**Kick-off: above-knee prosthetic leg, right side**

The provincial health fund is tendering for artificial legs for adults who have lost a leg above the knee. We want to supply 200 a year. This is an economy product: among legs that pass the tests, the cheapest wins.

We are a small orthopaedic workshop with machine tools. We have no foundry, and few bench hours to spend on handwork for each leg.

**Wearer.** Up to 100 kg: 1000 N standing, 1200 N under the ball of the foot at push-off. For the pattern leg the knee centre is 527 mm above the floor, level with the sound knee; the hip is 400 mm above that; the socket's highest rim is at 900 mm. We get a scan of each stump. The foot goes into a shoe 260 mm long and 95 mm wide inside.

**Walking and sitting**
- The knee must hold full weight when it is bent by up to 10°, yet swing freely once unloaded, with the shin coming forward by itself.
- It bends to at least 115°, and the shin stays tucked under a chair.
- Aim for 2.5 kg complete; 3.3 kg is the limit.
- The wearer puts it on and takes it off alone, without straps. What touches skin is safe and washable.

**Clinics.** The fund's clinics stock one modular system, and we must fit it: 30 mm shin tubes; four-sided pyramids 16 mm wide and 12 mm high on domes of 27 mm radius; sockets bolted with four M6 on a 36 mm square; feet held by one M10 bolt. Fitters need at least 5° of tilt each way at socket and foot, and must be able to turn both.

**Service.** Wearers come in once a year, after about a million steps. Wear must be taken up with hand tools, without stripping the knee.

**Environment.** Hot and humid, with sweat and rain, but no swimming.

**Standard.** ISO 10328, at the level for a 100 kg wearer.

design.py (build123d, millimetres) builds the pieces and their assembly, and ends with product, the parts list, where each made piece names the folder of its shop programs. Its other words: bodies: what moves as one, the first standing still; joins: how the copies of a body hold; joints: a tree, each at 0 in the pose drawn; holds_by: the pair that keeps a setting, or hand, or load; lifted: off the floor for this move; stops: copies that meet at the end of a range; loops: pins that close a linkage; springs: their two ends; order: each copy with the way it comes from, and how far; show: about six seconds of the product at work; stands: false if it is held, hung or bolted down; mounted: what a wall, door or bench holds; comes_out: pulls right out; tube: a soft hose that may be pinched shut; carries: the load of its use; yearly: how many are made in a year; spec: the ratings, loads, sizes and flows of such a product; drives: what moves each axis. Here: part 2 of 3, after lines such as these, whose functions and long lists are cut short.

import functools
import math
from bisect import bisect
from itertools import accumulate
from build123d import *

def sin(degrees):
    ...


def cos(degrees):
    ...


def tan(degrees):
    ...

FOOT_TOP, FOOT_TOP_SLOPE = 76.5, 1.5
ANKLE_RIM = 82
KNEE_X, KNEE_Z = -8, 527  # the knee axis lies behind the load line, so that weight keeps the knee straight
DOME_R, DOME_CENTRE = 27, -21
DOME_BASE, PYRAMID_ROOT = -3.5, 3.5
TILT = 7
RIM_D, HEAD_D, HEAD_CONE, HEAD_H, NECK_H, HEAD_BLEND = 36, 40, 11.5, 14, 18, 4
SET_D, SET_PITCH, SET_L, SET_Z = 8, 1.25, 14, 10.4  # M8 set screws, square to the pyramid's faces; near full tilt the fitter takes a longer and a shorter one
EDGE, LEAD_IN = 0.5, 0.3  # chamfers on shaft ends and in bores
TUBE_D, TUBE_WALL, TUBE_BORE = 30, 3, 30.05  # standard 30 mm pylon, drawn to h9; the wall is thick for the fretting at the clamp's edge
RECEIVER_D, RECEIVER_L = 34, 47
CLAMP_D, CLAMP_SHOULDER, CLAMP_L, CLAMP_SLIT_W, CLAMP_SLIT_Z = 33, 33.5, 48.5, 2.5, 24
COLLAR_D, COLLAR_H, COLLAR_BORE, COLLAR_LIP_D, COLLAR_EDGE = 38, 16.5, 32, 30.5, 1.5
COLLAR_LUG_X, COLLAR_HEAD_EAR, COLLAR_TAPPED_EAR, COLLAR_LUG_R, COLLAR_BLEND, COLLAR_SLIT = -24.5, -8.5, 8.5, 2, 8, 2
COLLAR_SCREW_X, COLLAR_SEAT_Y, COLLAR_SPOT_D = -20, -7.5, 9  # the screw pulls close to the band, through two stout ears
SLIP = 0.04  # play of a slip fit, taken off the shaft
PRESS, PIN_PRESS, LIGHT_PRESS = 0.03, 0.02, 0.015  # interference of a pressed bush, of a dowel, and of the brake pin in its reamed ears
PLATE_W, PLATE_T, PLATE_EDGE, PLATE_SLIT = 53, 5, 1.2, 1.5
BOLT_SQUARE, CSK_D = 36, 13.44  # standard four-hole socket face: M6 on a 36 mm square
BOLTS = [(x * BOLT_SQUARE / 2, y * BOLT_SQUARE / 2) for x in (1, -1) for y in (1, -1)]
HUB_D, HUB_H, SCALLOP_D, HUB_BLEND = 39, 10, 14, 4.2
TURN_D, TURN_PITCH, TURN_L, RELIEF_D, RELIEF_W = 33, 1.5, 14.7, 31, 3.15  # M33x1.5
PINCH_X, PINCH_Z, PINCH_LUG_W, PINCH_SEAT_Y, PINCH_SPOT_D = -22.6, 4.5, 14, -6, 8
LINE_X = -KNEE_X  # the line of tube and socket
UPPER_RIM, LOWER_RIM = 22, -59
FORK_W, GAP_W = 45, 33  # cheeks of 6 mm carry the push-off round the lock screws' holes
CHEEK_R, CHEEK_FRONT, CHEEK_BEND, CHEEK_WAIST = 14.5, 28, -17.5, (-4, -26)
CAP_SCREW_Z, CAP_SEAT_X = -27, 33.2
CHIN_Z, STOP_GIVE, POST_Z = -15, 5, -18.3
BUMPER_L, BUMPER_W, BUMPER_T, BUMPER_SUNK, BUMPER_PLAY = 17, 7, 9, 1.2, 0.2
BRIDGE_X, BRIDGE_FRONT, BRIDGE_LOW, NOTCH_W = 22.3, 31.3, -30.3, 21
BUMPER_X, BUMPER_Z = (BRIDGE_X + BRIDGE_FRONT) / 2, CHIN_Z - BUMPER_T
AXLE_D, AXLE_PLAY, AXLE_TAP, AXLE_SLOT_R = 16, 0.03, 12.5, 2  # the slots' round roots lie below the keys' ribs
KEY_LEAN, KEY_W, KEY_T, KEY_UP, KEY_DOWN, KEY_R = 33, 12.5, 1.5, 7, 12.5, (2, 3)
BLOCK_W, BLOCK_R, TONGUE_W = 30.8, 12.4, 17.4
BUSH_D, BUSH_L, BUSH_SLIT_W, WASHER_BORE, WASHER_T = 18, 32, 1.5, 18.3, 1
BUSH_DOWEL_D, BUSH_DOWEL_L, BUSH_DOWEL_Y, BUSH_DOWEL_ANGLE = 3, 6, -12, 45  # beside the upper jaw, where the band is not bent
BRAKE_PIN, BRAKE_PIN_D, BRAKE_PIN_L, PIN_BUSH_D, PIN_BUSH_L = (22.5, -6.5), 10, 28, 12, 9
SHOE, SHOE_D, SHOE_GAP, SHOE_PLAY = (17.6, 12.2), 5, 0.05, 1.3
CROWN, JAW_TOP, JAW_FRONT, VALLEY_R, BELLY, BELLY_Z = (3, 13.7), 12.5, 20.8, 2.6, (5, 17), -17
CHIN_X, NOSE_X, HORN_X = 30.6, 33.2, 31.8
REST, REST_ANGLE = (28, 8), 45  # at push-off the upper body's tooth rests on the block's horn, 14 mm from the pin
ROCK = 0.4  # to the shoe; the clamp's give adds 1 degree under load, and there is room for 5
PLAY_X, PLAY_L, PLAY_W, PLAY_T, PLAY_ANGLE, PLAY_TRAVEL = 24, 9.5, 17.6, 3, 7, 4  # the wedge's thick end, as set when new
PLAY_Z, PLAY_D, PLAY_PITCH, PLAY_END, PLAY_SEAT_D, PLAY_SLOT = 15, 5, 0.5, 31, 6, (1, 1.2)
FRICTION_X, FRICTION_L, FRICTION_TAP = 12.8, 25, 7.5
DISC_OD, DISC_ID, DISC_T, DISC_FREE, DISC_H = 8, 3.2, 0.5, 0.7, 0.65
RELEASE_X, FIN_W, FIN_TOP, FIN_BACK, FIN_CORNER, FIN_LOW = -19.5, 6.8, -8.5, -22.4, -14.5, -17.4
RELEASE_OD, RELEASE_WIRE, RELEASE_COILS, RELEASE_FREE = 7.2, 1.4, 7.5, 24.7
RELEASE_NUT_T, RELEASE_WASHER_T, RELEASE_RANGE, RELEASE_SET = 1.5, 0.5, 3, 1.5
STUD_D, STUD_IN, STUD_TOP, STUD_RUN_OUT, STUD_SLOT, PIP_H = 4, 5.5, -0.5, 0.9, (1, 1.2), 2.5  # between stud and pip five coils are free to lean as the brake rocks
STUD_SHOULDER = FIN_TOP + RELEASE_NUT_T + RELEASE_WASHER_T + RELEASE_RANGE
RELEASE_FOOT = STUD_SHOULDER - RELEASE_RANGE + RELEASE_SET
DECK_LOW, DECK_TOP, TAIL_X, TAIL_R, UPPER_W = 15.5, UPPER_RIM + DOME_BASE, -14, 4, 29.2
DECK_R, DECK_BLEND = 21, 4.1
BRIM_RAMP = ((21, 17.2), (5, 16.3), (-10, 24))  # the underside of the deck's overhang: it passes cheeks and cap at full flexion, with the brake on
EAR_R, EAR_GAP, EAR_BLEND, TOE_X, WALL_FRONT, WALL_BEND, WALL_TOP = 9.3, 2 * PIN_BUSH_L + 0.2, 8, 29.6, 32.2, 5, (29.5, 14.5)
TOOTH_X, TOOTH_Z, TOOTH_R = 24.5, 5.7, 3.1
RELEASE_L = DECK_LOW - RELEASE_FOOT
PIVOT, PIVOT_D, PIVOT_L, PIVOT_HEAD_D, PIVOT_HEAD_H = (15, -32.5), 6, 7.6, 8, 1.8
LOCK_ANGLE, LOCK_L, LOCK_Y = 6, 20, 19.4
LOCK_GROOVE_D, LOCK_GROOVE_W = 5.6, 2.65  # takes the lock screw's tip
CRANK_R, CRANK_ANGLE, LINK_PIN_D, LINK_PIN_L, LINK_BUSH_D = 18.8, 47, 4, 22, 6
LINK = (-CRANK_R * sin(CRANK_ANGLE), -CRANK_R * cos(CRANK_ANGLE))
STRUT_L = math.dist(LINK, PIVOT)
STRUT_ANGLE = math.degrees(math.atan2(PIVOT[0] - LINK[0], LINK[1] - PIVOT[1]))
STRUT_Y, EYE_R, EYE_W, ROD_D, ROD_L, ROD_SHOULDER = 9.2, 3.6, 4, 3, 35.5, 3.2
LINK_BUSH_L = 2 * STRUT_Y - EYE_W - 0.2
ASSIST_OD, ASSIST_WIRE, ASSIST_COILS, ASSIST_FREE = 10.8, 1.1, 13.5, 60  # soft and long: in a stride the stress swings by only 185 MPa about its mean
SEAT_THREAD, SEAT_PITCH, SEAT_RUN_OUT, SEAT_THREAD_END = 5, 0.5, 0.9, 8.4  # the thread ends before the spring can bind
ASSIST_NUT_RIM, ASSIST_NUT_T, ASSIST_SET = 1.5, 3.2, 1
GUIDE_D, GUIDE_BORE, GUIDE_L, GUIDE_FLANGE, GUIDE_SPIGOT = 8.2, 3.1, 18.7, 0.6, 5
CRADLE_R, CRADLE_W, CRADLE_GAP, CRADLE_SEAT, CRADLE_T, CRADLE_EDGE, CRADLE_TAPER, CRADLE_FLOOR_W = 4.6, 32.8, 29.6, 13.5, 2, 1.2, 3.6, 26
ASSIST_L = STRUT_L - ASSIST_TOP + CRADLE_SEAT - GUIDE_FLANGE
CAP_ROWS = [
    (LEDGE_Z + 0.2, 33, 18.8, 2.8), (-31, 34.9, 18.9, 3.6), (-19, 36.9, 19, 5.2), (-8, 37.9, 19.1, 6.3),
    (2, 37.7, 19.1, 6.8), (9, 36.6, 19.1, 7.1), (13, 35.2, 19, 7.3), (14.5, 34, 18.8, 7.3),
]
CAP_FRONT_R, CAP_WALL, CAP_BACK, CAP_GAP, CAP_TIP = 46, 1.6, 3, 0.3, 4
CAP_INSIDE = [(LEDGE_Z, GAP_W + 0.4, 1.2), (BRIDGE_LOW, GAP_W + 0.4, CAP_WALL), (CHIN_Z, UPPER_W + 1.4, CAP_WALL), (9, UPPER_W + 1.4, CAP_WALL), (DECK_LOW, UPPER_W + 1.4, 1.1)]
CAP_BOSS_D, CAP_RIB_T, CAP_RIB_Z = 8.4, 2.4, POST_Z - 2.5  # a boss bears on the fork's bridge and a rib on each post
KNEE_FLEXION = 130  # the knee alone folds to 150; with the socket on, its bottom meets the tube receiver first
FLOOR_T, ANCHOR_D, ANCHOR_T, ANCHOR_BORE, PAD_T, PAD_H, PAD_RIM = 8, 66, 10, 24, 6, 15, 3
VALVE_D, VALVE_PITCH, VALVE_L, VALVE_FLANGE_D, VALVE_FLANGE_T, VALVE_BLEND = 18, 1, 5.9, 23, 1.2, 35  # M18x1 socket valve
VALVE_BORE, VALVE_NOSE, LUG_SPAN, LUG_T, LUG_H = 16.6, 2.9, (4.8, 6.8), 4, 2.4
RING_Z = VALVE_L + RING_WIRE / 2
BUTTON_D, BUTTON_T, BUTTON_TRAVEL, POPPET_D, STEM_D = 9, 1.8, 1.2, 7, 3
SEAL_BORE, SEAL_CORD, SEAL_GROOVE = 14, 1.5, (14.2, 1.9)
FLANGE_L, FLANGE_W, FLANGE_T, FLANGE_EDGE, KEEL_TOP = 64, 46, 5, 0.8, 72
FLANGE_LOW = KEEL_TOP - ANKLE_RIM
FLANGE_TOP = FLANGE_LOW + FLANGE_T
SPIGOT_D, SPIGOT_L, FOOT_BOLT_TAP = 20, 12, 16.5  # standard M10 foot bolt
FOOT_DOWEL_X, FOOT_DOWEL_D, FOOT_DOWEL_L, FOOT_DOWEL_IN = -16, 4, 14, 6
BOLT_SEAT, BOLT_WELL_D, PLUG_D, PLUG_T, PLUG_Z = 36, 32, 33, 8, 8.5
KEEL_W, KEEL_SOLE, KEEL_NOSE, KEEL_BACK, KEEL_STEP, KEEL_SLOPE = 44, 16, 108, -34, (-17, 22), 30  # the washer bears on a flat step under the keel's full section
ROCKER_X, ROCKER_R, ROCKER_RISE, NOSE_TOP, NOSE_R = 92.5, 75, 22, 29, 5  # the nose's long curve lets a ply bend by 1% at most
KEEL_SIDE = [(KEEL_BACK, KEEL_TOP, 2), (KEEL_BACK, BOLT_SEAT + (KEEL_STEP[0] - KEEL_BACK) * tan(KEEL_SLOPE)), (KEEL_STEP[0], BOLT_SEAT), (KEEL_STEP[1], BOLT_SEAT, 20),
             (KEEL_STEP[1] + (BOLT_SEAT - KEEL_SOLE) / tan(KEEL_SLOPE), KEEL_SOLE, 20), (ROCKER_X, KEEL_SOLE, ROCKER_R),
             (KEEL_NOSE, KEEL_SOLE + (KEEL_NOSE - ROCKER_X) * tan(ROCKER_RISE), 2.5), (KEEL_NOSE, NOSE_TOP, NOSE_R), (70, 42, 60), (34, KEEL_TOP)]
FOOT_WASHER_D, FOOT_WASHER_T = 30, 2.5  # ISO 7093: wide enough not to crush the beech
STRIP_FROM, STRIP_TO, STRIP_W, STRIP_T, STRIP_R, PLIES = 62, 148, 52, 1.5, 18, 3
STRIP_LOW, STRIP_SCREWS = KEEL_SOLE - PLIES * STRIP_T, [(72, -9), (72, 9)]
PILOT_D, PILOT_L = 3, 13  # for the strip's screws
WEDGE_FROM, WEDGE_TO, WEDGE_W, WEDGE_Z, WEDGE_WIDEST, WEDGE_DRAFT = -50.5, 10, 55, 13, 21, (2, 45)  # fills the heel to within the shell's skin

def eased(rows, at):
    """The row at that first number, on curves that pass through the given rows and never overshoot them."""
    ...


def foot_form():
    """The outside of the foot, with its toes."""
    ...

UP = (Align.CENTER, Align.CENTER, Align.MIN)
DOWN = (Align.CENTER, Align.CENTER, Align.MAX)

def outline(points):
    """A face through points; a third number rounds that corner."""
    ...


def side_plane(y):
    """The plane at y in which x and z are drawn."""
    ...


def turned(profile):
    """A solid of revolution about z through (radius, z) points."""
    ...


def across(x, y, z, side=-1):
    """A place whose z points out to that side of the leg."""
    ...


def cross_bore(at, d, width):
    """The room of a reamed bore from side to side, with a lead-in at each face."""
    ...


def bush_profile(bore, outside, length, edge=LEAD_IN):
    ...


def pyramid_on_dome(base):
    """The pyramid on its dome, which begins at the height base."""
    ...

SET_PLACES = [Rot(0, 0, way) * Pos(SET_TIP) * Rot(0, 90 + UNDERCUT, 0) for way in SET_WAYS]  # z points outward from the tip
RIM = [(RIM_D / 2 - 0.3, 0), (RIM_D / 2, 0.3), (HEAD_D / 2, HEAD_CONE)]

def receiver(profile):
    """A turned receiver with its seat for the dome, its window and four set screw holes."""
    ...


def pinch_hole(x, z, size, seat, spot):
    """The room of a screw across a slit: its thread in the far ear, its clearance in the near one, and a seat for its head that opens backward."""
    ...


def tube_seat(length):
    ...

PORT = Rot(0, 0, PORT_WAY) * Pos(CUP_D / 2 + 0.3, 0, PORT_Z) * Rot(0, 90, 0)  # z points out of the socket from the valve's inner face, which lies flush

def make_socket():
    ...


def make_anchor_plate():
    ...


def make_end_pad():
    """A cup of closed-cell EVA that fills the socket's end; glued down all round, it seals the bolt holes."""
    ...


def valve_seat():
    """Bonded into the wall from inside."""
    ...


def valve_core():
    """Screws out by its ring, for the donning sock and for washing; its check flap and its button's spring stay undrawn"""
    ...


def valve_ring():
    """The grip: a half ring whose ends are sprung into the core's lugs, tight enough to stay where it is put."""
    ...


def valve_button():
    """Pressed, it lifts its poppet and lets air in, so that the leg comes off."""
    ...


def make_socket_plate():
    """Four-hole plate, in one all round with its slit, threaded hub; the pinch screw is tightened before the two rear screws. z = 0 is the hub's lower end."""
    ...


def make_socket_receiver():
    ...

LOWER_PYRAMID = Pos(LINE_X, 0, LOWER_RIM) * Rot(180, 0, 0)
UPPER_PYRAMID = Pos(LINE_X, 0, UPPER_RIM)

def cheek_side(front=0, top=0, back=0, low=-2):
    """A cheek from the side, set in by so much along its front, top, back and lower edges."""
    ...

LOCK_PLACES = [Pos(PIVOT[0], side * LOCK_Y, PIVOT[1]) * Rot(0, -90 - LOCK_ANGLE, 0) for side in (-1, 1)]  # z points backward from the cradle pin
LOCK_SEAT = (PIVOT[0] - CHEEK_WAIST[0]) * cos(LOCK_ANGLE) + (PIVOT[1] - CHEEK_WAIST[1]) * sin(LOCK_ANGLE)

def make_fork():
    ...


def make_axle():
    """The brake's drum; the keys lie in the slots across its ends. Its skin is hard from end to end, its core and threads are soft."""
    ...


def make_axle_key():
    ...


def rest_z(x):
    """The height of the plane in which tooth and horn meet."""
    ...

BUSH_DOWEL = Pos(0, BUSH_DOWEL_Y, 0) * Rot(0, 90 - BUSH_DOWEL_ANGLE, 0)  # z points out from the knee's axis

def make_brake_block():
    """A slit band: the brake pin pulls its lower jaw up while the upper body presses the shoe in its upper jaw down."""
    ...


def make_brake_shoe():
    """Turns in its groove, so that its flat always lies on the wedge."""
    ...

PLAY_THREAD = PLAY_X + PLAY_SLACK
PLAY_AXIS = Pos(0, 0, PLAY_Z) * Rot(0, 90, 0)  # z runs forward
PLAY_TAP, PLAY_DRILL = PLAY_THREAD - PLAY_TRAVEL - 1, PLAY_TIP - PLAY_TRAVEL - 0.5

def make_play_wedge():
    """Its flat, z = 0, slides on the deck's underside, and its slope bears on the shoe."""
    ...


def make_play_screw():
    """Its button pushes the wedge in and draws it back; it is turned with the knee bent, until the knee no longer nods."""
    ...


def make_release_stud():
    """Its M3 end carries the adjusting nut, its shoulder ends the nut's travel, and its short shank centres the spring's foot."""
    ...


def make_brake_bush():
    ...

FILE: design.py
# the pressed bushes are reamed to these bores once more in the block
PIN_BUSH = bush_profile(BRAKE_PIN_D + 0.03, PIN_BUSH_D + PRESS, PIN_BUSH_L, 0.2)
LINK_BUSH = bush_profile(LINK_PIN_D + 0.03, LINK_BUSH_D + PRESS, LINK_BUSH_L, 0.2)


def make_pin_bush():
    return turned(PIN_BUSH)


def make_link_bush():
    return turned(LINK_BUSH)


def make_thrust_washer():
    with BuildPart() as washer:
        Cylinder(BLOCK_R, WASHER_T, align=UP)
        Hole(WASHER_BORE / 2)
    return washer.part


def deck_plan():
    """The deck, with a narrow tail over the release spring."""
    with BuildSketch() as plan:
        add(outline([(LINE_X, UPPER_W / 2), (TAIL_X, UPPER_W / 2, TAIL_R), (TAIL_X, -UPPER_W / 2, TAIL_R), (LINE_X, -UPPER_W / 2)]))
        with Locations((LINE_X, 0)):
            Circle(DECK_R)
        with Locations((RELEASE_X / 2, 0)):
            SlotCenterToCenter(-RELEASE_X, RELEASE_OD)
        fillet([v for v in plan.vertices() if TAIL_X + TAIL_R + 0.1 < v.X < 0 or abs(v.X - TAIL_X) < 0.1 and abs(v.Y) < RELEASE_OD], DECK_BLEND)
    return plan.sketch


def toe_z(x):
    """The height of the ears' toes, which lie flat on the posts when the bumper has given."""
    return POST_Z / cos(STOP_GIVE) + x * tan(STOP_GIVE)


def upper_side():
    """The upper body's ears from the side, and their blend into the deck."""
    back = BRAKE_PIN[0] - EAR_R
    front = [(TOE_X, toe_z(TOE_X), 2.5), (WALL_FRONT, BRAKE_PIN[1] - 1, 10), (WALL_FRONT, WALL_BEND, 10), WALL_TOP, (WALL_TOP[0], DECK_TOP)]
    return outline([*front, (0, DECK_TOP), (0, DECK_LOW), (back, DECK_LOW, EAR_BLEND), (back, toe_z(back), EAR_R)])


def ear_gap():
    """The room between the ears behind the tooth, from below."""
    return outline([(-TOOTH_X, -EAR_GAP / 2), (TOOTH_X, -EAR_GAP / 2, TOOTH_R), (TOOTH_X, EAR_GAP / 2, TOOTH_R), (-TOOTH_X, EAR_GAP / 2)])


def make_upper_body():
    """Two deep ears hang from the deck; the tooth between them closes the section."""
    with BuildPart() as body:
        extrude(Plane.XZ * upper_side(), UPPER_W / 2, both=True)
        with BuildSketch(Plane.XY.offset(WALL_TOP[1])):
            Rectangle(80, 80)
            add(deck_plan(), mode=Mode.SUBTRACT)
        extrude(amount=DECK_TOP - WALL_TOP[1], mode=Mode.SUBTRACT)
        extrude(Plane.XY.offset(DECK_LOW) * deck_plan(), DECK_TOP - DECK_LOW)
        with Locations(UPPER_PYRAMID):
            add(pyramid_on_dome(DOME_BASE))
        under = outline([(NOSE_X, WALL_TOP[1]), (NOSE_X, BRIM_RAMP[0][1]), *BRIM_RAMP, (BRIM_RAMP[-1][0], WALL_TOP[1])])
        for y in (-UPPER_W / 2, UPPER_W / 2 + 10):
            extrude(side_plane(y) * under, 10, dir=(0, -1, 0), mode=Mode.SUBTRACT)
        extrude(Plane.XY.offset(DECK_LOW) * ear_gap(), -40, mode=Mode.SUBTRACT)
        tip = REST[0] + (TOOTH_Z - REST[1]) / tan(REST_ANGLE)
        extrude(Plane.XZ * outline([(0, -20), (NOSE_X, -20), (NOSE_X, rest_z(NOSE_X)), (tip, TOOTH_Z), (0, TOOTH_Z)]), EAR_GAP / 2, both=True, mode=Mode.SUBTRACT)
        with Locations((RELEASE_X, 0, DECK_LOW)):
            Cylinder(STUD_D / 2, PIP_H, align=DOWN)
        chamfer(body.edges(Select.LAST).sort_by(Axis.Z)[0], EDGE)
        for d, x in ((PLAY_D - PLAY_PITCH, PLAY_DRILL), (PLAY_D, PLAY_TAP), (PLAY_SEAT_D, LINE_X + DECK_R)):
            with Locations(PLAY_AXIS * Pos(0, 0, x)):
                Cylinder(d / 2, NOSE_X - x, align=UP, mode=Mode.SUBTRACT)
        add(cross_bore(BRAKE_PIN, BRAKE_PIN_D - LIGHT_PRESS, UPPER_W), mode=Mode.SUBTRACT)
    return body.part


def make_bumper():
    """Polyurethane, 95 Shore A: it takes the 2 J of a swing before the toes land."""
    with BuildPart() as bumper:
        Box(BUMPER_W, BUMPER_L, BUMPER_T, align=UP)
    return bumper.part


def coil(outer, wire, length):
    with BuildPart() as spring:
        Cylinder(outer / 2, length, align=UP)
        Hole(outer / 2 - wire)
    return spring.part


def make_release_spring():
    return coil(RELEASE_OD, RELEASE_WIRE, RELEASE_L)


def make_assist_spring():
    return coil(ASSIST_OD, ASSIST_WIRE, ASSIST_L)


RUN_OUT_R = SEAT_THREAD / 2 - 0.7 * SEAT_PITCH
ROD_STEM = [(0, -ROD_L), (ROD_D / 2 - EDGE, -ROD_L), (ROD_D / 2, EDGE - ROD_L), (ROD_D / 2, -SEAT_THREAD_END)]
ROD_THREAD = [(SEAT_THREAD / 2 - LEAD_IN, -SEAT_THREAD_END), (SEAT_THREAD / 2, LEAD_IN - SEAT_THREAD_END), (SEAT_THREAD / 2, -ROD_SHOULDER - SEAT_RUN_OUT), (RUN_OUT_R, -ROD_SHOULDER - SEAT_RUN_OUT), (RUN_OUT_R, -ROD_SHOULDER)]
ROD_HEAD = [(EYE_R, -ROD_SHOULDER), (EYE_R, EYE_R / 2), (EYE_R / 2, EYE_R), (0, EYE_R)]


def make_assist_rod():
    """The extension link: an eye, a thread for its spring's seat and a stem."""
    with BuildPart() as rod:
        add(turned(ROD_STEM + ROD_THREAD + ROD_HEAD))
        with Locations((0, 0, -ROD_SHOULDER)):
            with GridLocations(0, 2 * EYE_W, 1, 2):
                Box(ASSIST_OD, EYE_W, 20, align=UP, mode=Mode.SUBTRACT)
        with Locations(Plane.XZ):
            Hole((LINK_PIN_D - PIN_PRESS) / 2)
    return rod.part


ASSIST_NUT = [(SEAT_THREAD / 2, -ASSIST_NUT_T), (GUIDE_D / 2 - LEAD_IN, -ASSIST_NUT_T), (GUIDE_D / 2, LEAD_IN - ASSIST_NUT_T), (GUIDE_D / 2, -ASSIST_NUT_RIM), (ASSIST_OD / 2, -ASSIST_NUT_RIM), (ASSIST_OD / 2, 0), (SEAT_THREAD / 2, 0)]


def make_assist_nut():
    """The spring's knurled seat; turned from the knee's open back, it sets the assist from 0.65 to 0.8 N m with the knee straight."""
    return turned(ASSIST_NUT)


GUIDE = [(GUIDE_BORE / 2, -CRADLE_T), (GUIDE_SPIGOT / 2 - SLIP - 0.2, -CRADLE_T), (GUIDE_SPIGOT / 2 - SLIP, 0.2 - CRADLE_T), (GUIDE_SPIGOT / 2 - SLIP, 0), (ASSIST_OD / 2, 0), (ASSIST_OD / 2, GUIDE_FLANGE),
         (GUIDE_D / 2, GUIDE_FLANGE), (GUIDE_D / 2, GUIDE_L - EDGE), (GUIDE_D / 2 - EDGE, GUIDE_L), (GUIDE_BORE / 2 + 0.3, GUIDE_L), (GUIDE_BORE / 2, GUIDE_L - 0.3)]


def make_spring_guide():
    """Slips into the cradle; its spring holds it down."""
    return turned(GUIDE)


def cradle_side(edge):
    """The cradle from the side, with so much taken off its lower corners."""
    low = -CRADLE_SEAT - CRADLE_T
    with BuildSketch() as side:
        add(outline([(-CRADLE_R, 0), (-CRADLE_R, low + edge), (edge - CRADLE_R, low), (CRADLE_R - edge, low), (CRADLE_R, low + edge), (CRADLE_R, 0)]))
        Circle(CRADLE_R)
    return side.sketch


def make_cradle():
    """Its ears taper, to pass the cap."""
    with BuildPart() as cradle:
        extrude(Plane.XZ * cradle_side(CRADLE_EDGE), CRADLE_FLOOR_W / 2, both=True)
        extrude(Plane.XZ * cradle_side(CRADLE_TAPER), CRADLE_W / 2, both=True)
        add(cross_bore((0, 0), PIVOT_D, CRADLE_W), mode=Mode.SUBTRACT)
        with Locations((0, 0, -CRADLE_SEAT)):
            Box(20, CRADLE_GAP, 30, align=UP, mode=Mode.SUBTRACT)
            with GridLocations(0, 2 * STRUT_Y, 1, 2):
                Cylinder(GUIDE_SPIGOT / 2, CRADLE_T, align=DOWN, mode=Mode.SUBTRACT)
    return cradle.part


PIVOT_R = (PIVOT_D - SLIP) / 2
PIVOT_CROWN = ((PIVOT_HEAD_D / 2, 0.4), (1, PIVOT_HEAD_H), 6)  # from, to, radius
PIVOT_SHANK = [(0, -PIVOT_L), (PIVOT_R - 0.2, -PIVOT_L), (PIVOT_R, 0.2 - PIVOT_L), (PIVOT_R, 0), (PIVOT_HEAD_D / 2, 0), PIVOT_CROWN[0]]


def make_cradle_pin():
    with BuildPart() as pin:
        with BuildSketch(Plane.XZ):
            with BuildLine():
                Polyline(PIVOT_CROWN[1], (0, PIVOT_HEAD_H), *PIVOT_SHANK)
                RadiusArc(*PIVOT_CROWN[:2], -PIVOT_CROWN[2])
            make_face()
            with Locations((LOCK_GROOVE_D / 2, LOCK_Y - FORK_W / 2)):
                Rectangle(PIVOT_R, LOCK_GROOVE_W, align=(Align.MIN, Align.CENTER), mode=Mode.SUBTRACT)
        revolve(axis=Axis.Z)
    return pin.part


def cap_section(z, front, half, corner, back):
    with BuildSketch(Plane.XY.offset(z)) as section:
        x = front - CAP_FRONT_R + math.sqrt(CAP_FRONT_R**2 - half**2)
        with BuildLine():
            ThreePointArc((x, -half), (front, 0), (x, half))
            Polyline((x, half), (back, half), (back, -half), (x, -half))
        make_face()
        fillet(section.vertices().group_by(Axis.X)[-1], corner)
    return section.sketch


def make_cap():
    """A shield whose wings close on the cheeks' front edges."""
    heights = [CAP_ROWS[0][0] + (CAP_ROWS[-1][0] - CAP_ROWS[0][0]) * sin(a) for a in range(0, 81, 8)]
    rows = [eased(CAP_ROWS, z) for z in (*heights[:-1], CAP_ROWS[-1][0])]
    levels = [heights[0] - 0.1 + (CAP_ROWS[-1][0] - heights[0] + 0.2) * sin(a) / sin(80) for a in range(0, 81, 4)]
    inside = [(*eased(CAP_ROWS, z)[:2], *eased(CAP_INSIDE, z)[1:]) for z in levels]
    with BuildPart() as cap:
        form = loft([cap_section(*row, CAP_BACK) for row in rows])
        loft([cap_section(z, front - wall, width / 2, 1, CAP_BACK - 1) for z, front, width, wall in inside], mode=Mode.SUBTRACT)
        extrude(Plane.XZ * cheek_side(-CAP_GAP, -CAP_GAP), FORK_W, both=True, mode=Mode.SUBTRACT)
        with BuildSketch(Plane.XZ):
            add(outline([(CAP_BACK - 1, 0), (CAP_TIP, 0), (CAP_TIP, DECK_LOW), (CAP_BACK - 1, DECK_LOW)]))
        extrude(amount=FORK_W, both=True, mode=Mode.SUBTRACT)
        with BuildSketch(Plane.YZ.offset(BRIDGE_FRONT)) as boss:
            with Locations((0, CAP_SCREW_Z)):
                Circle(CAP_BOSS_D / 2)
        with BuildSketch(Plane.YZ.offset(CHEEK_FRONT)) as ribs:
            with Locations((0, CAP_RIB_Z)):
                Rectangle(GAP_W + CAP_WALL, CAP_RIB_T)
                Rectangle(NOTCH_W + 1, CAP_RIB_T, mode=Mode.SUBTRACT)
        for seat in (boss, ribs):
            add(extrude(seat.sketch, 12, dir=(1, 0, 0), mode=Mode.PRIVATE) & form.moved(Pos(-CAP_WALL / 2, 0, 0)))
        with Locations(Plane.YZ.offset(CHEEK_FRONT) * Pos(0, CAP_SCREW_Z)):
            Hole(3.4 / 2)
        with Locations(Plane.YZ.offset(CAP_SEAT_X) * Pos(0, CAP_SCREW_Z)):
            Cylinder(6.1 / 2, 10, align=UP, mode=Mode.SUBTRACT)
    return cap.part


# ---------------------------------------------------------------- shin
TUBE_RECEIVER = [*RIM, (HEAD_D / 2, HEAD_H, HEAD_BLEND), (RECEIVER_D / 2, NECK_H, HEAD_BLEND), (RECEIVER_D / 2, RECEIVER_L - 1), (RECEIVER_D / 2 - 1, RECEIVER_L), *tube_seat(RECEIVER_L)]
CLAMP_NECK = (COLLAR_BORE - SLIP) / 2
TUBE_CLAMP = [*RIM, (HEAD_D / 2, HEAD_H - 1, HEAD_BLEND), (CLAMP_D / 2, NECK_H, HEAD_BLEND), (CLAMP_D / 2, CLAMP_SHOULDER), (CLAMP_NECK, CLAMP_SHOULDER), (CLAMP_NECK, CLAMP_L - 0.3), (CLAMP_NECK - 0.3, CLAMP_L), *tube_seat(CLAMP_L)]
TUBE_L = KNEE_Z + LOWER_RIM - ANKLE_RIM - 2 * NECK_H


def make_tube_receiver():
    return receiver(TUBE_RECEIVER)


def make_tube():
    with BuildPart() as tube:
        Cylinder(TUBE_D / 2, TUBE_L, align=UP)
        Hole(TUBE_D / 2 - TUBE_WALL)
    return tube.part


def make_tube_clamp():
    with BuildPart() as clamp:
        add(receiver(TUBE_CLAMP))
        with BuildSketch(Plane.YZ):
            with Locations((0, CLAMP_L)):
                SlotCenterToCenter(2 * (CLAMP_L - CLAMP_SLIT_Z), CLAMP_SLIT_W, rotation=90)
        extrude(amount=-HEAD_D, mode=Mode.SUBTRACT)
    return clamp.part


def collar_outline():
    with BuildSketch() as plan:
        add(outline([(0, COLLAR_TAPPED_EAR), (COLLAR_LUG_X, COLLAR_TAPPED_EAR, COLLAR_LUG_R), (COLLAR_LUG_X, COLLAR_HEAD_EAR, COLLAR_LUG_R), (0, COLLAR_HEAD_EAR)]))
        Circle(COLLAR_D / 2)
        fillet([v for v in plan.vertices() if -COLLAR_D / 2 < v.X < 0], COLLAR_BLEND)
    return plan.sketch


def make_collar():
    """Draws the clamp's slit neck shut on the tube."""
    with BuildPart() as collar:
        extrude(collar_outline(), COLLAR_H)
        fillet(collar.edges().filter_by(Plane.XY), COLLAR_EDGE)
        Hole(COLLAR_LIP_D / 2)
        Cylinder(COLLAR_BORE / 2, CLAMP_L - CLAMP_SHOULDER + 0.2, align=UP, mode=Mode.SUBTRACT)
        Box(COLLAR_D, COLLAR_SLIT, COLLAR_H, align=(Align.MAX, Align.CENTER, Align.MIN), mode=Mode.SUBTRACT)
        add(pinch_hole(COLLAR_SCREW_X, COLLAR_H / 2, 5, COLLAR_SEAT_Y, COLLAR_SPOT_D), mode=Mode.SUBTRACT)
    return collar.part


# ---------------------------------------------------------------- foot
def flange_outline(room=0):
    with BuildSketch() as plan:
        SlotOverall(FLANGE_L + 2 * room, FLANGE_W + 2 * room)
    return plan.sketch


SPIGOT_END = FLANGE_LOW - SPIGOT_L
SPIGOT = [(0, SPIGOT_END), (SPIGOT_D / 2 - 1.1, SPIGOT_END), (SPIGOT_D / 2 - 0.1, SPIGOT_END + 1), (SPIGOT_D / 2 - 0.1, FLANGE_LOW), (0, FLANGE_LOW)]


def make_foot_adapter():
    with BuildPart() as adapter:
        extrude(Plane.XY.offset(FLANGE_LOW) * flange_outline(), FLANGE_T)
        chamfer(adapter.edges().group_by(Axis.Z)[-1], FLANGE_EDGE)
        add(pyramid_on_dome(FLANGE_TOP))
        add(turned(SPIGOT))
        with Locations((0, 0, SPIGOT_END)):
            Cylinder(10 / 2, FOOT_BOLT_TAP, align=UP, mode=Mode.SUBTRACT)
            Cylinder(8.5 / 2, FOOT_BOLT_TAP + 2.5, align=UP, mode=Mode.SUBTRACT)
        with Locations((FOOT_DOWEL_X, 0, FLANGE_LOW)):
            Cylinder((FOOT_DOWEL_D - PIN_PRESS) / 2, FOOT_DOWEL_IN + 0.6, align=UP, mode=Mode.SUBTRACT)
    return adapter.part


@functools.cache
def keel_blank():
    with BuildPart() as keel:
        extrude(Plane.XZ * outline(KEEL_SIDE), KEEL_W / 2, both=True)
    return keel.part


def make_keel():
    with BuildPart() as keel:
        add(keel_blank())
        with Locations((0, 0, KEEL_TOP)):
            Hole(10.5 / 2)
            Cylinder(SPIGOT_D / 2, SPIGOT_L + 1, align=DOWN, mode=Mode.SUBTRACT)
            with Locations((FOOT_DOWEL_X, 0)):
                Cylinder(FOOT_DOWEL_D / 2 + 0.05, FOOT_DOWEL_L - FOOT_DOWEL_IN + 1, align=DOWN, mode=Mode.SUBTRACT)
        with Locations([(x, y, KEEL_SOLE) for x, y in STRIP_SCREWS]):
            Cylinder(PILOT_D / 2, PILOT_L, align=UP, mode=Mode.SUBTRACT)
    return keel.part


def strip_outline():
    return outline([(STRIP_FROM, -STRIP_W / 2, 2), (STRIP_TO, -STRIP_W / 2, STRIP_R), (STRIP_TO, STRIP_W / 2, STRIP_R), (STRIP_FROM, STRIP_W / 2, 2)])


def make_toe_strip():
    """One ply of the toes' nylon spring; the plies slide on each other as they bend round the keel's nose."""
    with BuildPart() as strip:
        extrude(strip_outline(), STRIP_T)
        with Locations(STRIP_SCREWS):
            Hole(4.5 / 2)
    return strip.part


def wedge_plan():
    with BuildSketch(Plane.XY.offset(WEDGE_WIDEST)) as plan:
        with Locations((WEDGE_FROM + WEDGE_W / 2, 0)):
            Circle(WEDGE_W / 2)
            Rectangle(WEDGE_TO - WEDGE_FROM - WEDGE_W / 2, WEDGE_W, align=(Align.MIN, Align.CENTER))
    return plan.sketch

@functools.cache
def wedge_blank():
    top = BOLT_SEAT + (KEEL_STEP[0] - WEDGE_FROM) * tan(KEEL_SLOPE)
    with BuildPart() as wedge:
        extrude(wedge_plan(), top - WEDGE_WIDEST, taper=WEDGE_DRAFT[0])
        extrude(wedge_plan(), WEDGE_WIDEST - WEDGE_Z, dir=(0, 0, -1), taper=WEDGE_DRAFT[1])
        extrude(Plane.XZ * outline([(WEDGE_FROM, top), (KEEL_STEP[0], BOLT_SEAT), (WEDGE_TO, BOLT_SEAT), (WEDGE_TO, top)]), WEDGE_W, both=True, mode=Mode.SUBTRACT)
    return wedge.part


def make_heel_wedge():
    """Soft polyurethane, half as dense as the shell: it fills the heel under the keel, and gives at heel strike."""
    with BuildPart() as wedge:
        add(wedge_blank())
        Cylinder(BOLT_WELL_D / 2, BOLT_SEAT, align=UP, mode=Mode.SUBTRACT)
    return wedge.part


@functools.cache
def foot_skin():
    """What the mould shapes: the foot with its recess for the adapter and its well for the bolt."""
    with BuildPart() as skin:
        add(foot_form())
        extrude(Plane.XY.offset(KEEL_TOP) * flange_outline(0.3), FOOT_TOP, mode=Mode.SUBTRACT)
        Cylinder(BOLT_WELL_D / 2, BOLT_SEAT, align=UP, mode=Mode.SUBTRACT)
    return skin.part


STRIP_SCREW_PLACES = [Pos(x, y, STRIP_LOW) * Rot(180, 0, 0) for x, y in STRIP_SCREWS]
PAN_HEAD = [(4, 0), (4, 2), (2.6, 3.4), (0, 3.4)]


@functools.cache
def foot_core():
    """Keel, toe strips with their screws' heads, and heel wedge, as they stand in the mould; tape keeps the foam out of the gap under the keel's nose"""
    with BuildPart() as core:
        add(keel_blank())
        extrude(Plane.XY.offset(STRIP_LOW) * strip_outline(), PLIES * STRIP_T)
        with Locations(STRIP_SCREW_PLACES):
            add(turned([(0, 0), *PAN_HEAD]))
        with Locations((KEEL_NOSE, 0, KEEL_SOLE)):
            Box(KEEL_NOSE - STRIP_SCREWS[0][0], KEEL_W, NOSE_TOP - NOSE_R - KEEL_SOLE, align=(Align.MAX, Align.CENTER, Align.MIN))
        add(wedge_blank())
    return core.part


def make_foot_shell():
    with BuildPart() as shell:
        add(foot_skin())
        add(foot_core(), mode=Mode.SUBTRACT)
    return shell.part


def make_sole_plug():
    with BuildPart() as plug:
        Cylinder(PLUG_D / 2, PLUG_T, align=UP)
    return plug.part


# ---------------------------------------------------------------- standard parts
def screw(head, d, length, key, top, depth):
    """A screw with a hexagon socket; head: its (radius, z) outline from the shank to the top."""
    tip = min(0.6, 0.12 * d)
    with BuildPart() as part:
        add(turned([(0, -length), (d / 2 - tip, -length), (d / 2, tip - length), *head, (0, top)]))
        with BuildSketch(Plane.XY.offset(top)):
            RegularPolygon(key / 2, 6, major_radius=False)
        extrude(amount=-depth, mode=Mode.SUBTRACT)
    return part.part


def cap_screw(d, length):
    head, key = {3: (5.5, 2.5), 4: (7, 3), 5: (8.5, 4), 10: (16, 8)}[d]
    return screw([(d / 2, 0), (head / 2, 0), (head / 2, 0.9 * d), (0.45 * head, d)], d, length, key, d, 0.55 * d)


def button_screw(d, length):
    head, high, key = {3: (5.7, 1.65, 2), 4: (7.6, 2.2, 2.5)}[d]
    return screw([(d / 2, 0), (head / 2, 0), (head / 2, 0.15 * high), (0.455 * head, 0.4 * high), (0.35 * head, 0.76 * high), (0.22 * head, high)], d, length, key, high, 0.6 * high)


def countersunk_screw(length):
    return screw([(3, 3 - CSK_D / 2), (CSK_D / 2, 0)], 6, length, 4, 0, 2.6)


def set_screw(length):
    return screw([(SET_D / 2, 0)], SET_D, length, 4, 0, 0.39 * length)


def tapping_screw(length):
    with BuildPart() as part:
        add(turned([(0, -length), (0.4, -length), (2.1, 3.4 - length), (2.1, 0), *PAN_HEAD]))
        with Locations((0, 0, PAN_HEAD[-1][1])):
            for turn in (0, 90):
                Box(3.6, 0.8, 1.6, rotation=(0, 0, turn), align=DOWN, mode=Mode.SUBTRACT)
    return part.part


def dowel(d, length):
    return turned([(0, 0), (0.4 * d, 0), (d / 2, 0.1 * d), (d / 2, length - 0.1 * d), (0.4 * d, length), (0, length)])


def spring_dowel(d, length):
    """As fitted: its hole has sprung it shut to its nominal size."""
    with BuildPart() as pin:
        add(turned(bush_profile(0.6 * d, d, length, 0.2)))
        Box(d, 0.1 * d, length, align=(Align.MIN, Align.CENTER, Align.MIN), mode=Mode.SUBTRACT)
    return pin.part


def nut_m3(high):
    with BuildPart() as nut:
        add(turned([(1.5, 0), (2.75, 0), (3.2, 0.35), (3.2, high - 0.35), (2.75, high), (1.5, high)]))
        with BuildSketch():
            RegularPolygon(5.5 / 2, 6, major_radius=False)
        extrude(amount=high, mode=Mode.INTERSECT)
    return nut.part


def washer_m3():
    return turned([(1.6, 0), (3.5, 0), (3.5, RELEASE_WASHER_T), (1.6, RELEASE_WASHER_T)])


def disc_spring():
    """As fitted: its cone is pressed a quarter flat."""
    return turned([(DISC_OD / 2, 0), (DISC_OD / 2, DISC_T), (DISC_ID / 2, DISC_H), (DISC_ID / 2, DISC_H - DISC_T)])


def washer_m10():
    return turned([(5.25, 0), (FOOT_WASHER_D / 2, 0), (FOOT_WASHER_D / 2, FOOT_WASHER_T), (5.25, FOOT_WASHER_T)])


def o_ring():
    with BuildPart() as ring:
        Torus((SEAL_BORE + SEAL_CORD) / 2, SEAL_CORD / 2)
    return ring.part


# ---------------------------------------------------------------- places in the leg
FLIP = Rot(180, 0, 0)
KNEE = Pos(KNEE_X, 0, KNEE_Z)
ANKLE, SHIN_TOP, THIGH_END = Pos(0, 0, ANKLE_RIM), KNEE * LOWER_PYRAMID, KNEE * UPPER_PYRAMID
PLATE = THIGH_END * Pos(0, 0, HEAD_H)
SOCKET = PLATE * Pos(0, 0, HUB_H + PLATE_T)
VALVE = SOCKET * PORT
RING = VALVE * Pos(0, 0, RING_Z)
COLLAR = ANKLE * Pos(0, 0, CLAMP_SHOULDER)
CRADLE = KNEE * Pos(PIVOT[0], 0, PIVOT[1]) * Rot(0, -STRUT_ANGLE, 0)
SIDES = (-1, 1)
SET_SCREWS = [joint * place * Pos(0, 0, SET_L) for joint in (THIGH_END, SHIN_TOP, ANKLE) for place in SET_PLACES]
FRICTION = KNEE * Pos(FRICTION_X, 0, BELLY_Z) * FLIP  # z points down from the lower jaw
DISC_PAIR = DISC_H + DISC_T
DISC_PLACES = [FRICTION * Pos(0, 0, DISC_PAIR) * Rot(turn, 0, 0) * Pos(0, 0, z) for turn, z in ((180, DISC_T), (180, 0), (0, 0), (0, DISC_T))]
DISCS = len(DISC_PLACES)
RELEASE = KNEE * Pos(RELEASE_X, 0, RELEASE_FOOT)
ASSIST_NUTS = [CRADLE * Pos(0, side * STRUT_Y, STRUT_L - ROD_SHOULDER - ASSIST_SET) for side in SIDES]
KEYS = [KNEE * Rot(0, -KEY_LEAN, 0) * Rot(0, 0, 90 + 90 * side) * across(0, -FORK_W / 2, 0) for side in SIDES]

if __name__ == "__main__":
    key, pin_bush, washer, rod, guide, spring, cradle_pin = make_axle_key(), make_pin_bush(), make_thrust_washer(), make_assist_rod(), make_spring_guide(), make_assist_spring(), make_cradle_pin()
    socket_screw, grub, key_screw, lock_screw, lock_nut, strip_screw = countersunk_screw(20), set_screw(SET_L), button_screw(4, 12), cap_screw(3, LOCK_L), nut_m3(2.4), tapping_screw(16)
    assist_nut, disc, ply = make_assist_nut(), disc_spring(), make_toe_strip()
    assembly = Compound(children=[
        SOCKET * make_socket(),  # Socket-1
        SOCKET * Pos(0, 0, FLOOR_T) * make_anchor_plate(),  # Anchor plate-1
        SOCKET * Pos(0, 0, FLOOR_T + ANCHOR_T) * make_end_pad(),  # End pad-1
        VALVE * valve_seat(),  # Valve seat-1
        VALVE * valve_core(),  # Valve core-1
        VALVE * valve_button(),  # Valve button-1
        RING * valve_ring(),  # Valve ring-1
        VALVE * Pos(0, 0, VALVE_NOSE / 2) * o_ring(),  # Valve seal-1
        PLATE * make_socket_plate(),  # Socket plate-1
        *[PLATE * Pos(x, y, HUB_H) * FLIP * socket_screw for x, y in BOLTS],  # Socket screw
        PLATE * across(PINCH_X, PINCH_SEAT_Y, PINCH_Z) * cap_screw(4, 12),  # Pinch screw-1
        THIGH_END * make_socket_receiver(),  # Socket receiver-1
        *[place * grub for place in SET_SCREWS],  # Set screw
        KNEE * make_upper_body(),  # Upper body-1
        KNEE * across(BRAKE_PIN[0], BRAKE_PIN_L / 2, BRAKE_PIN[1]) * dowel(BRAKE_PIN_D, BRAKE_PIN_L),  # Brake pin-1
        KNEE * make_brake_block(),  # Brake block-1
        KNEE * across(0, BUSH_L / 2, 0) * make_brake_bush(),  # Brake bush-1
        KNEE * BUSH_DOWEL * Pos(0, 0, AXLE_D / 2 + 0.2) * spring_dowel(BUSH_DOWEL_D, BUSH_DOWEL_L),  # Bush dowel-1
        KNEE * across(SHOE[0], TONGUE_W / 2, SHOE[1]) * Rot(0, 0, -PLAY_ANGLE) * make_brake_shoe(),  # Brake shoe-1
        KNEE * Pos(0, 0, DECK_LOW) * FLIP * make_play_wedge(),  # Play wedge-1
        KNEE * PLAY_AXIS * make_play_screw(),  # Play screw-1
        *[KNEE * across(BRAKE_PIN[0], 0, BRAKE_PIN[1], side) * pin_bush for side in SIDES],  # Pin bush
        KNEE * across(LINK[0], LINK_BUSH_L / 2, LINK[1]) * make_link_bush(),  # Link bush-1
        *[KNEE * across(0, side * BLOCK_W / 2, 0, side) * washer for side in SIDES],  # Thrust washer
        RELEASE * make_release_spring(),  # Release spring-1
        KNEE * Pos(RELEASE_X, 0, 0) * make_release_stud(),  # Release stud-1
        RELEASE * Pos(0, 0, -RELEASE_WASHER_T) * washer_m3(),  # Release washer-1
        RELEASE * Pos(0, 0, -RELEASE_WASHER_T - RELEASE_NUT_T) * nut_m3(RELEASE_NUT_T),  # Release adjuster-1
        *[place * disc for place in DISC_PLACES],  # Disc spring
        FRICTION * Pos(0, 0, 2 * DISC_PAIR) * cap_screw(3, FRICTION_L),  # Friction screw-1
        KNEE * across(LINK[0], LINK_PIN_L / 2, LINK[1]) * dowel(LINK_PIN_D, LINK_PIN_L),  # Link pin-1
        *[CRADLE * Pos(0, side * STRUT_Y, STRUT_L) * rod for side in SIDES],  # Assist rod
        *[place * assist_nut for place in ASSIST_NUTS],  # Assist nut
        *[CRADLE * Pos(0, side * STRUT_Y, GUIDE_FLANGE - CRADLE_SEAT) * spring for side in SIDES],  # Assist spring
        *[CRADLE * Pos(0, side * STRUT_Y, -CRADLE_SEAT) * guide for side in SIDES],  # Spring guide
        CRADLE * make_cradle(),  # Cradle-1
        KNEE * make_fork(),  # Fork-1
        KNEE * Rot(0, -KEY_LEAN, 0) * across(0, 0, 0) * make_axle(),  # Axle-1
        *[place * key for place in KEYS],  # Axle key
        *[place * Pos(0, 0, KEY_T) * key_screw for place in KEYS],  # Key screw
        *[KNEE * across(PIVOT[0], side * FORK_W / 2, PIVOT[1], side) * cradle_pin for side in SIDES],  # Cradle pin
        *[KNEE * place * Pos(0, 0, LOCK_GROOVE_D / 2 + LOCK_L) * lock_screw for place in LOCK_PLACES],  # Lock screw
        *[KNEE * place * Pos(0, 0, LOCK_SEAT) * lock_nut for place in LOCK_PLACES],  # Lock nut
        KNEE * Pos(BUMPER_X, 0, BUMPER_Z) * make_bumper(),  # Bumper-1
        KNEE * make_cap(),  # Cap-1
        KNEE * Pos(CAP_SEAT_X, 0, CAP_SCREW_Z) * Rot(0, 90, 0) * button_screw(3, 8),  # Cap screw-1
        SHIN_TOP * make_tube_receiver(),  # Tube receiver-1
        ANKLE * Pos(0, 0, NECK_H) * make_tube(),  # Tube-1
        ANKLE * make_tube_clamp(),  # Tube clamp-1
        COLLAR * make_collar(),  # Collar-1
        COLLAR * across(COLLAR_SCREW_X, COLLAR_SEAT_Y, COLLAR_H / 2) * cap_screw(5, 16),  # Collar screw-1
        ANKLE * make_foot_adapter(),  # Foot adapter-1
        Pos(FOOT_DOWEL_X, 0, KEEL_TOP + FOOT_DOWEL_IN) * FLIP * dowel(FOOT_DOWEL_D, FOOT_DOWEL_L),  # Foot dowel-1
        Pos(0, 0, BOLT_SEAT) * FLIP * washer_m10(),  # Foot washer-1
        Pos(0, 0, BOLT_SEAT - FOOT_WASHER_T) * FLIP * cap_screw(10, 40),  # Foot bolt-1
        Pos() * make_keel(),  # Keel-1
        *[Pos(0, 0, KEEL_SOLE - (k + 1) * STRIP_T) * ply for k in range(PLIES)],  # Toe strip
        *[place * strip_screw for place in STRIP_SCREW_PLACES],  # Strip screw
        Pos() * make_heel_wedge(),  # Heel wedge-1
        Pos() * make_foot_shell(),  # Foot shell-1
        Pos(0, 0, PLUG_Z) * make_sole_plug(),  # Sole plug-1
    ])


def made(folder, material, finish, **more):
    return {"folder": folder, "material": material, "finish": finish, **more}


def thread(male, d, pitch, start, end, place=Pos()):
    return {"threads": [{"male": male, "d": d, "pitch": pitch, "from": point(place * Pos(0, 0, start)), "to": point(place * Pos(0, 0, end))}]}


def point(place):
    return [round(v, 4) for v in place.position]


def way(place):
    return [round(v, 6) for v in place.z_axis.direction]


def copies(name, count):
    return [f"{name}-{k + 1}" for k in range(count)]


STAINLESS = "stainless steel 420"
BRONZE, ACETAL = "phosphor bronze", "acetal (POM)"
SOCKET_VALVE = {"bought": "push-button suction socket valve with screw-out core M18x1 and folding grip ring", "material": "ABS", "finish": "black plastic"}
PIECES = {
    "Socket": made("socket", "PA12", "#242428 plastic"),
    "Anchor plate": made("anchor_plate", "aluminium 6061-T6", "aluminium"),
    "End pad": made("end_pad", "foam", "dark grey plastic"),
    "Valve seat": {**SOCKET_VALVE, "grams": 0.9, **thread(False, VALVE_D, VALVE_PITCH, VALVE_NOSE, VALVE_L)},
    "Valve core": {**SOCKET_VALVE, "grams": 1.6, **thread(True, VALVE_D, VALVE_PITCH, VALVE_NOSE, VALVE_L)},
    "Valve button": {**SOCKET_VALVE, "grams": 0.3},
    "Valve ring": {**SOCKET_VALVE, "material": "stainless spring steel 301", "finish": "blackened steel", "grams": 0.4},
    "Valve seal": {"bought": f"ORING {SEAL_BORE}x{SEAL_CORD}"},
    "Socket plate": made("socket_plate", STAINLESS, "stainless steel", **thread(False, TURN_D, TURN_PITCH, 0, HUB_H + PLATE_T)),
    "Socket screw": {"bought": "ISO10642 M6x20", "finish": "stainless steel"},
    "Pinch screw": {"bought": "ISO4762 M4x12", "finish": "stainless steel"},
    "Socket receiver": made("socket_receiver", STAINLESS, "chrome", **thread(True, TURN_D, TURN_PITCH, HEAD_H + RELIEF_W, HEAD_H + TURN_L)),
    "Set screw": {"bought": f"ISO4026 M8x{SET_L}", "finish": "zinc steel"},
    "Upper body": made("upper_body", STAINLESS, "stainless steel", **thread(False, PLAY_D, PLAY_PITCH, PLAY_TAP, LINE_X + DECK_R, PLAY_AXIS)),
    "Brake pin": {"bought": f"hardened stainless dowel pin ISO 8734 {BRAKE_PIN_D} m6 x {BRAKE_PIN_L}", "material": STAINLESS, "finish": "stainless steel", "grams": 17.2},
    "Brake block": made("brake_block", STAINLESS, "stainless steel", **thread(False, 3, 0.5, FIN_CORNER, FIN_TOP, Pos(RELEASE_X, 0, 0))),
    "Brake bush": made("brake_bush", BRONZE, "bronze"),
    "Bush dowel": {"bought": f"slotted spring dowel ISO 8752 {BUSH_DOWEL_D} x {BUSH_DOWEL_L}", "material": "stainless spring steel 301", "finish": "stainless steel", "grams": 0.2},
    "Brake shoe": made("brake_shoe", BRONZE, "bronze"),
    "Play wedge": made("play_wedge", STAINLESS, "stainless steel"),
    "Play screw": made("play_screw", STAINLESS, "stainless steel", **thread(True, PLAY_D, PLAY_PITCH, PLAY_THREAD, PLAY_END)),
    "Pin bush": made("pin_bush", BRONZE, "bronze"),
    "Link bush": made("link_bush", BRONZE, "bronze"),
    "Thrust washer": made("thrust_washer", ACETAL, "white plastic"),
    "Release spring": made("release_spring", "stainless spring steel 301", "stainless steel"),
    "Release stud": made("release_stud", "stainless steel 303", "stainless steel", **thread(True, 3, 0.5, FIN_TOP - STUD_IN, STUD_SHOULDER - STUD_RUN_OUT)),
    "Release washer": {"bought": "ISO7089 M3", "finish": "stainless steel"},
    "Release adjuster": {"bought": "ISO4035 M3", "finish": "stainless steel"},
    "Disc spring": {"bought": f"disc spring DIN 2093 {DISC_OD} x {DISC_ID} x {DISC_T}, {DISC_FREE} high when free", "material": "stainless spring steel 301", "finish": "stainless steel", "grams": 0.17},
    "Friction screw": {"bought": f"ISO4762 M3x{FRICTION_L}", "finish": "stainless steel"},  # nickel-plated, as is the play screw, so that neither seizes
    "Link pin": {"bought": f"ISO2338 {LINK_PIN_D}x{LINK_PIN_L}", "finish": "stainless steel"},
    "Assist rod": made("assist_rod", "stainless steel 303", "stainless steel", **thread(True, SEAT_THREAD, SEAT_PITCH, -SEAT_THREAD_END, -ROD_SHOULDER - SEAT_RUN_OUT)),
    "Assist nut": made("assist_nut", BRONZE, "bronze", **thread(False, SEAT_THREAD, SEAT_PITCH, -ASSIST_NUT_T, 0)),
    "Assist spring": made("assist_spring", "stainless spring steel 301", "stainless steel"),
    "Spring guide": made("spring_guide", ACETAL, "white plastic"),
    "Cradle": made("cradle", BRONZE, "bronze"),
    "Fork": made("fork", STAINLESS, "#c2c2c2 blasted stainless steel"),
    "Axle": made("axle", STAINLESS, "stainless steel"),
    "Axle key": made("axle_key", STAINLESS, "stainless steel"),
    "Key screw": {"bought": "ISO7380 M4x12", "finish": "stainless steel"},
    "Cradle pin": made("cradle_pin", "stainless steel 303", "chrome"),
    "Lock screw": {"bought": f"ISO4762 M3x{LOCK_L}", "finish": "stainless steel"},
    "Lock nut": {"bought": "ISO4032 M3", "finish": "stainless steel"},
    "Bumper": made("bumper", "TPU", "black rubber"),
    "Cap": made("cap", "PA12", "#d6e2e0 plastic"),
    "Cap screw": {"bought": "ISO7380 M3x8", "finish": "stainless steel"},
    "Tube receiver": made("tube_receiver", STAINLESS, "chrome"),
    "Tube": made("tube", "aluminium 7075-T6", "aluminium"),  # seamless drawn: it bears the push-off's bending at the clamp's mouth, step after step
    "Tube clamp": made("tube_clamp", STAINLESS, "stainless steel"),
    "Collar": made("collar", "aluminium 7075-T6", "#0660d0 anodised aluminium"),
    "Collar screw": {"bought": "ISO4762 M5x16", "finish": "zinc steel"},  # class 12.9, zinc flake
    "Foot adapter": made("foot_adapter", STAINLESS, "stainless steel"),
    "Foot dowel": {"bought": f"ISO2338 {FOOT_DOWEL_D}x{FOOT_DOWEL_L}"},
    "Foot washer": {"bought": "large washer ISO 7093 M10", "material": "mild steel S235", "finish": "zinc steel", "grams": 12},
    "Foot bolt": {"bought": "ISO4762 M10x40"},
    "Keel": made("keel", "beech", "beech"),
    "Toe strip": made("toe_strip", "PA6", "white plastic"),
    "Strip screw": {"bought": "TAPPING 4.2x16"},
    "Heel wedge": made("heel_wedge", "foam", "#e8dcc0 plastic"),  # soft polyurethane, 0.18 g/cm3
    "Foot shell": made("foot_shell", "foam", "#d6a582 plastic"),  # self-skinning polyurethane, 0.35 g/cm3
    "Sole plug": made("sole_plug", "rubber", "#d6a582 plastic"),
}

Y = [0, 1, 0]
GRUBS = copies("Set screw", len(SET_SCREWS))
SET_BACK = 4 * 360  # four turns free a pyramid for its whole tilt
# name, the receiver's place and body, the pyramid's copy and body
ALIGNMENTS = [("upper pyramid", THIGH_END, "socket receiver", "Upper body-1", "upper body"), ("lower pyramid", SHIN_TOP, "tube", "Fork-1", "fork"), ("ankle pyramid", ANKLE, "clamp", "Foot adapter-1", "foot")]


def screw_joint(k):
    return f"set screw {k + 1}"


def alignment(k, on, moves):
    """A pyramid joint: it tilts about its dome's centre, and with its screws backed out the receiver lifts off."""
    name, place, _, pyramid_copy, _ = ALIGNMENTS[k]
    # all four screws hold it, and the fitter moves them a pair at a time, one out and its opposite in; the turn is only play, which tightening takes out
    return {"name": name, "type": "ball", "on": on, "moves": moves, "at": point(place * Pos(0, 0, DOME_CENTRE)), "axis": [0, 0, 1], "range": {"tilt": [-TILT, TILT], "lean": [-TILT, TILT], "turn": [-TILT, TILT]},
            "after": {screw_joint(4 * k + i): SET_BACK for i in range(4)}, "holds_by": [GRUBS[4 * k], pyramid_copy], "lifted": True, "lifts_off": True}


def set_screw_joints(k):
    return [{"name": screw_joint(i), "type": "screw", "on": ALIGNMENTS[k][2], "moves": screw_joint(i), "at": point(SET_SCREWS[i]), "axis": way(SET_SCREWS[i]), "pitch": SET_PITCH, "range": [0, 11 * 360], "comes_out": True} for i in range(4 * k, 4 * k + 4)]


def put(*names, way=None, travel=30, **more):
    return {"put": list(names), **({"from": list(way), "travel": travel} if way else {}), **more}


def set_screw_steps(k):
    return [put(GRUBS[i], way=way(SET_SCREWS[i]), travel=16) for i in range(4 * k, 4 * k + 4)]


def both_sides(name, travel):
    return [put(f"{name}-{k + 1}", way=(0, side, 0), travel=travel) for k, side in enumerate(SIDES)]


TRIAL_ALIGNMENT = {"upper pyramid.tilt": 5, "ankle pyramid.tilt": 5, "toe-out": -20}
TRIAL_SCREWS = [screw_joint(k) for k in (*range(4), *range(8, 12))]
ABOVE, BELOW, RIGHT, LEFT, FRONT = (0, 0, 1), (0, 0, -1), (0, -1, 0), (0, 1, 0), (1, 0, 0)
STRUT_UP, PORT_OUTWARD = way(CRADLE), way(VALVE)
STRUT_DOWN, PORT_INWARD = [-v for v in STRUT_UP], [-v for v in PORT_OUTWARD]

product = {
    "name": "Above-knee prosthetic leg",
    "yearly": 200,
    "pieces": PIECES,
    "bodies": {
        "brake block": ["Brake block-1", "Brake bush-1", "Bush dowel-1", *copies("Pin bush", 2), "Link bush-1", *copies("Thrust washer", 2),
                        "Release spring-1", "Release stud-1", "Release washer-1", "Release adjuster-1", *copies("Disc spring", DISCS), "Friction screw-1"],
        "shoe": ["Brake shoe-1"],
        "thigh": ["Socket-1", "Anchor plate-1", "End pad-1", "Valve seat-1", "Socket plate-1", *copies("Socket screw", 4), "Pinch screw-1"],
        "valve core": ["Valve core-1", "Valve seal-1"],
        "valve button": ["Valve button-1"],
        "valve ring": ["Valve ring-1"],
        "socket receiver": ["Socket receiver-1"],
        "upper body": ["Upper body-1", "Brake pin-1", "Play wedge-1", "Play screw-1"],
        "fork": ["Fork-1", "Axle-1", *copies("Axle key", 2), *copies("Key screw", 2), *copies("Cradle pin", 2), *copies("Lock screw", 2), *copies("Lock nut", 2), "Bumper-1", "Cap-1", "Cap screw-1"],
        "cradle": ["Cradle-1", *copies("Spring guide", 2), *copies("Assist spring", 2)],
        "link": [*copies("Assist rod", 2), *copies("Assist nut", 2), "Link pin-1"],
        "tube": ["Tube receiver-1", "Tube-1"],
        "clamp": ["Tube clamp-1", "Collar-1", "Collar screw-1"],
        "foot": ["Foot adapter-1", "Foot dowel-1", "Foot washer-1", "Foot bolt-1", "Keel-1", *copies("Toe strip", PLIES), *copies("Strip screw", 2), "Heel wedge-1", "Foot shell-1", "Sole plug-1"],
        **{screw_joint(k): [name] for k, name in enumerate(GRUBS)},
    },
    # the socket, set and key screws, the release stud and the foot bolt go in with thread locker; a nylon patch keeps the play and friction screws and the three spring nuts set; no join names these
    "joins": [
        ["Anchor plate-1", "Socket-1", "glue"],
        *[["End pad-1", name, "glue"] for name in ("Socket-1", "Anchor plate-1")],
        ["Valve seat-1", "Socket-1", "glue"],
        ["Brake pin-1", "Upper body-1", "press"],
        ["Bush dowel-1", "Brake block-1", "press"],
        *[[name, "Brake block-1", "press"] for name in (*copies("Pin bush", 2), "Link bush-1")],
        *[["Link pin-1", name, "press"] for name in copies("Assist rod", 2)],
        ["Bumper-1", "Fork-1", "glue"],
        ["Tube-1", "Tube receiver-1", "glue"],
        ["Collar-1", "Tube clamp-1", "clamp"],
        ["Foot dowel-1", "Foot adapter-1", "press"],
        ["Heel wedge-1", "Keel-1", "glue"],
        *[["Foot shell-1", name, "overmould"] for name in ("Keel-1", *copies("Toe strip", PLIES), *copies("Strip screw", 2), "Heel wedge-1")],
        ["Sole plug-1", "Foot shell-1", "press"],
    ],
    "joints": [
        {"name": "brake", "type": "hinge", "on": "brake block", "moves": "upper body", "at": point(KNEE * Pos(BRAKE_PIN[0], 0, BRAKE_PIN[1])), "axis": [0, -1, 0], "range": [0, ROCK]},
        {"name": "shoe", "type": "hinge", "on": "brake block", "moves": "shoe", "at": point(KNEE * Pos(SHOE[0], 0, SHOE[1])), "axis": Y, "range": [-SHOE_PLAY, SHOE_PLAY], "holds_by": "load"},
        alignment(0, "upper body", "socket receiver"),
        # set within its first turn, with the pinch screw and the two rear socket screws slack
        {"name": "socket rotation", "type": "screw", "on": "socket receiver", "moves": "thigh", "at": point(PLATE), "axis": [0, 0, 1], "pitch": TURN_PITCH, "range": [0, 16 * 360], "comes_out": True, "holds_by": ["Socket plate-1", "Socket receiver-1"]},
        {"name": "valve core", "type": "screw", "on": "thigh", "moves": "valve core", "at": point(VALVE), "axis": PORT_OUTWARD, "pitch": VALVE_PITCH, "range": [0, 6 * 360], "comes_out": True, "holds_by": ["Valve seal-1", "Valve seat-1"]},
        {"name": "valve button", "type": "slide", "on": "valve core", "moves": "valve button", "at": point(VALVE), "axis": PORT_INWARD, "range": [0, BUTTON_TRAVEL], "holds_by": "hand"},
        {"name": "valve ring", "type": "hinge", "on": "valve core", "moves": "valve ring", "at": point(RING), "axis": way(RING * Rot(0, 90, 0)), "range": [0, 180], "holds_by": ["Valve ring-1", "Valve core-1"]},
        {"name": "knee", "type": "hinge", "on": "brake block", "moves": "fork", "at": point(KNEE), "axis": Y, "range": [0, KNEE_FLEXION], "holds_by": "hand", "lifted": True},
        {"name": "assist cradle", "type": "hinge", "on": "fork", "moves": "cradle", "at": point(CRADLE), "axis": Y, "range": [-1, 63]},
        {"name": "assist stroke", "type": "slide", "on": "cradle", "moves": "link", "at": point(CRADLE), "axis": STRUT_DOWN, "range": [0, 18]},
        alignment(1, "fork", "tube"),
        # turns only with the collar screw slack
        {"name": "toe-out", "type": "hinge", "on": "tube", "moves": "clamp", "at": point(COLLAR), "axis": [0, 0, 1], "holds_by": ["Tube clamp-1", "Tube-1"]},
        alignment(2, "clamp", "foot"),
        *[joint for k in range(3) for joint in set_screw_joints(k)],
    ],
    "loops": [{"between": ["link", "brake block"], "at": point(KNEE * Pos(LINK[0], 0, LINK[1])), "axis": Y}],
    "stops": [
        {"joint": "knee", "at": 0, "between": ["Brake block-1", "Bumper-1"]},  # under load the bumper gives, until the upper body's toes land on the fork's posts
        {"joint": "knee", "at": KNEE_FLEXION, "between": ["Socket-1", "Tube receiver-1"]},
        {"joint": "brake", "at": 0, "between": ["Upper body-1", "Brake block-1"]},
        {"joint": "brake", "at": ROCK, "between": ["Play wedge-1", "Brake shoe-1"]},
        *[{"joint": "shoe", "at": at, "between": ["Brake shoe-1", "Play wedge-1"]} for at in (-SHOE_PLAY, SHOE_PLAY)],
        *[{"joint": "valve button", "at": at, "between": ["Valve button-1", "Valve core-1"]} for at in (0, BUTTON_TRAVEL)],
        *[{"joint": "valve ring", "at": at, "between": ["Valve ring-1", "Valve core-1"]} for at in (0, 180)],
    ],
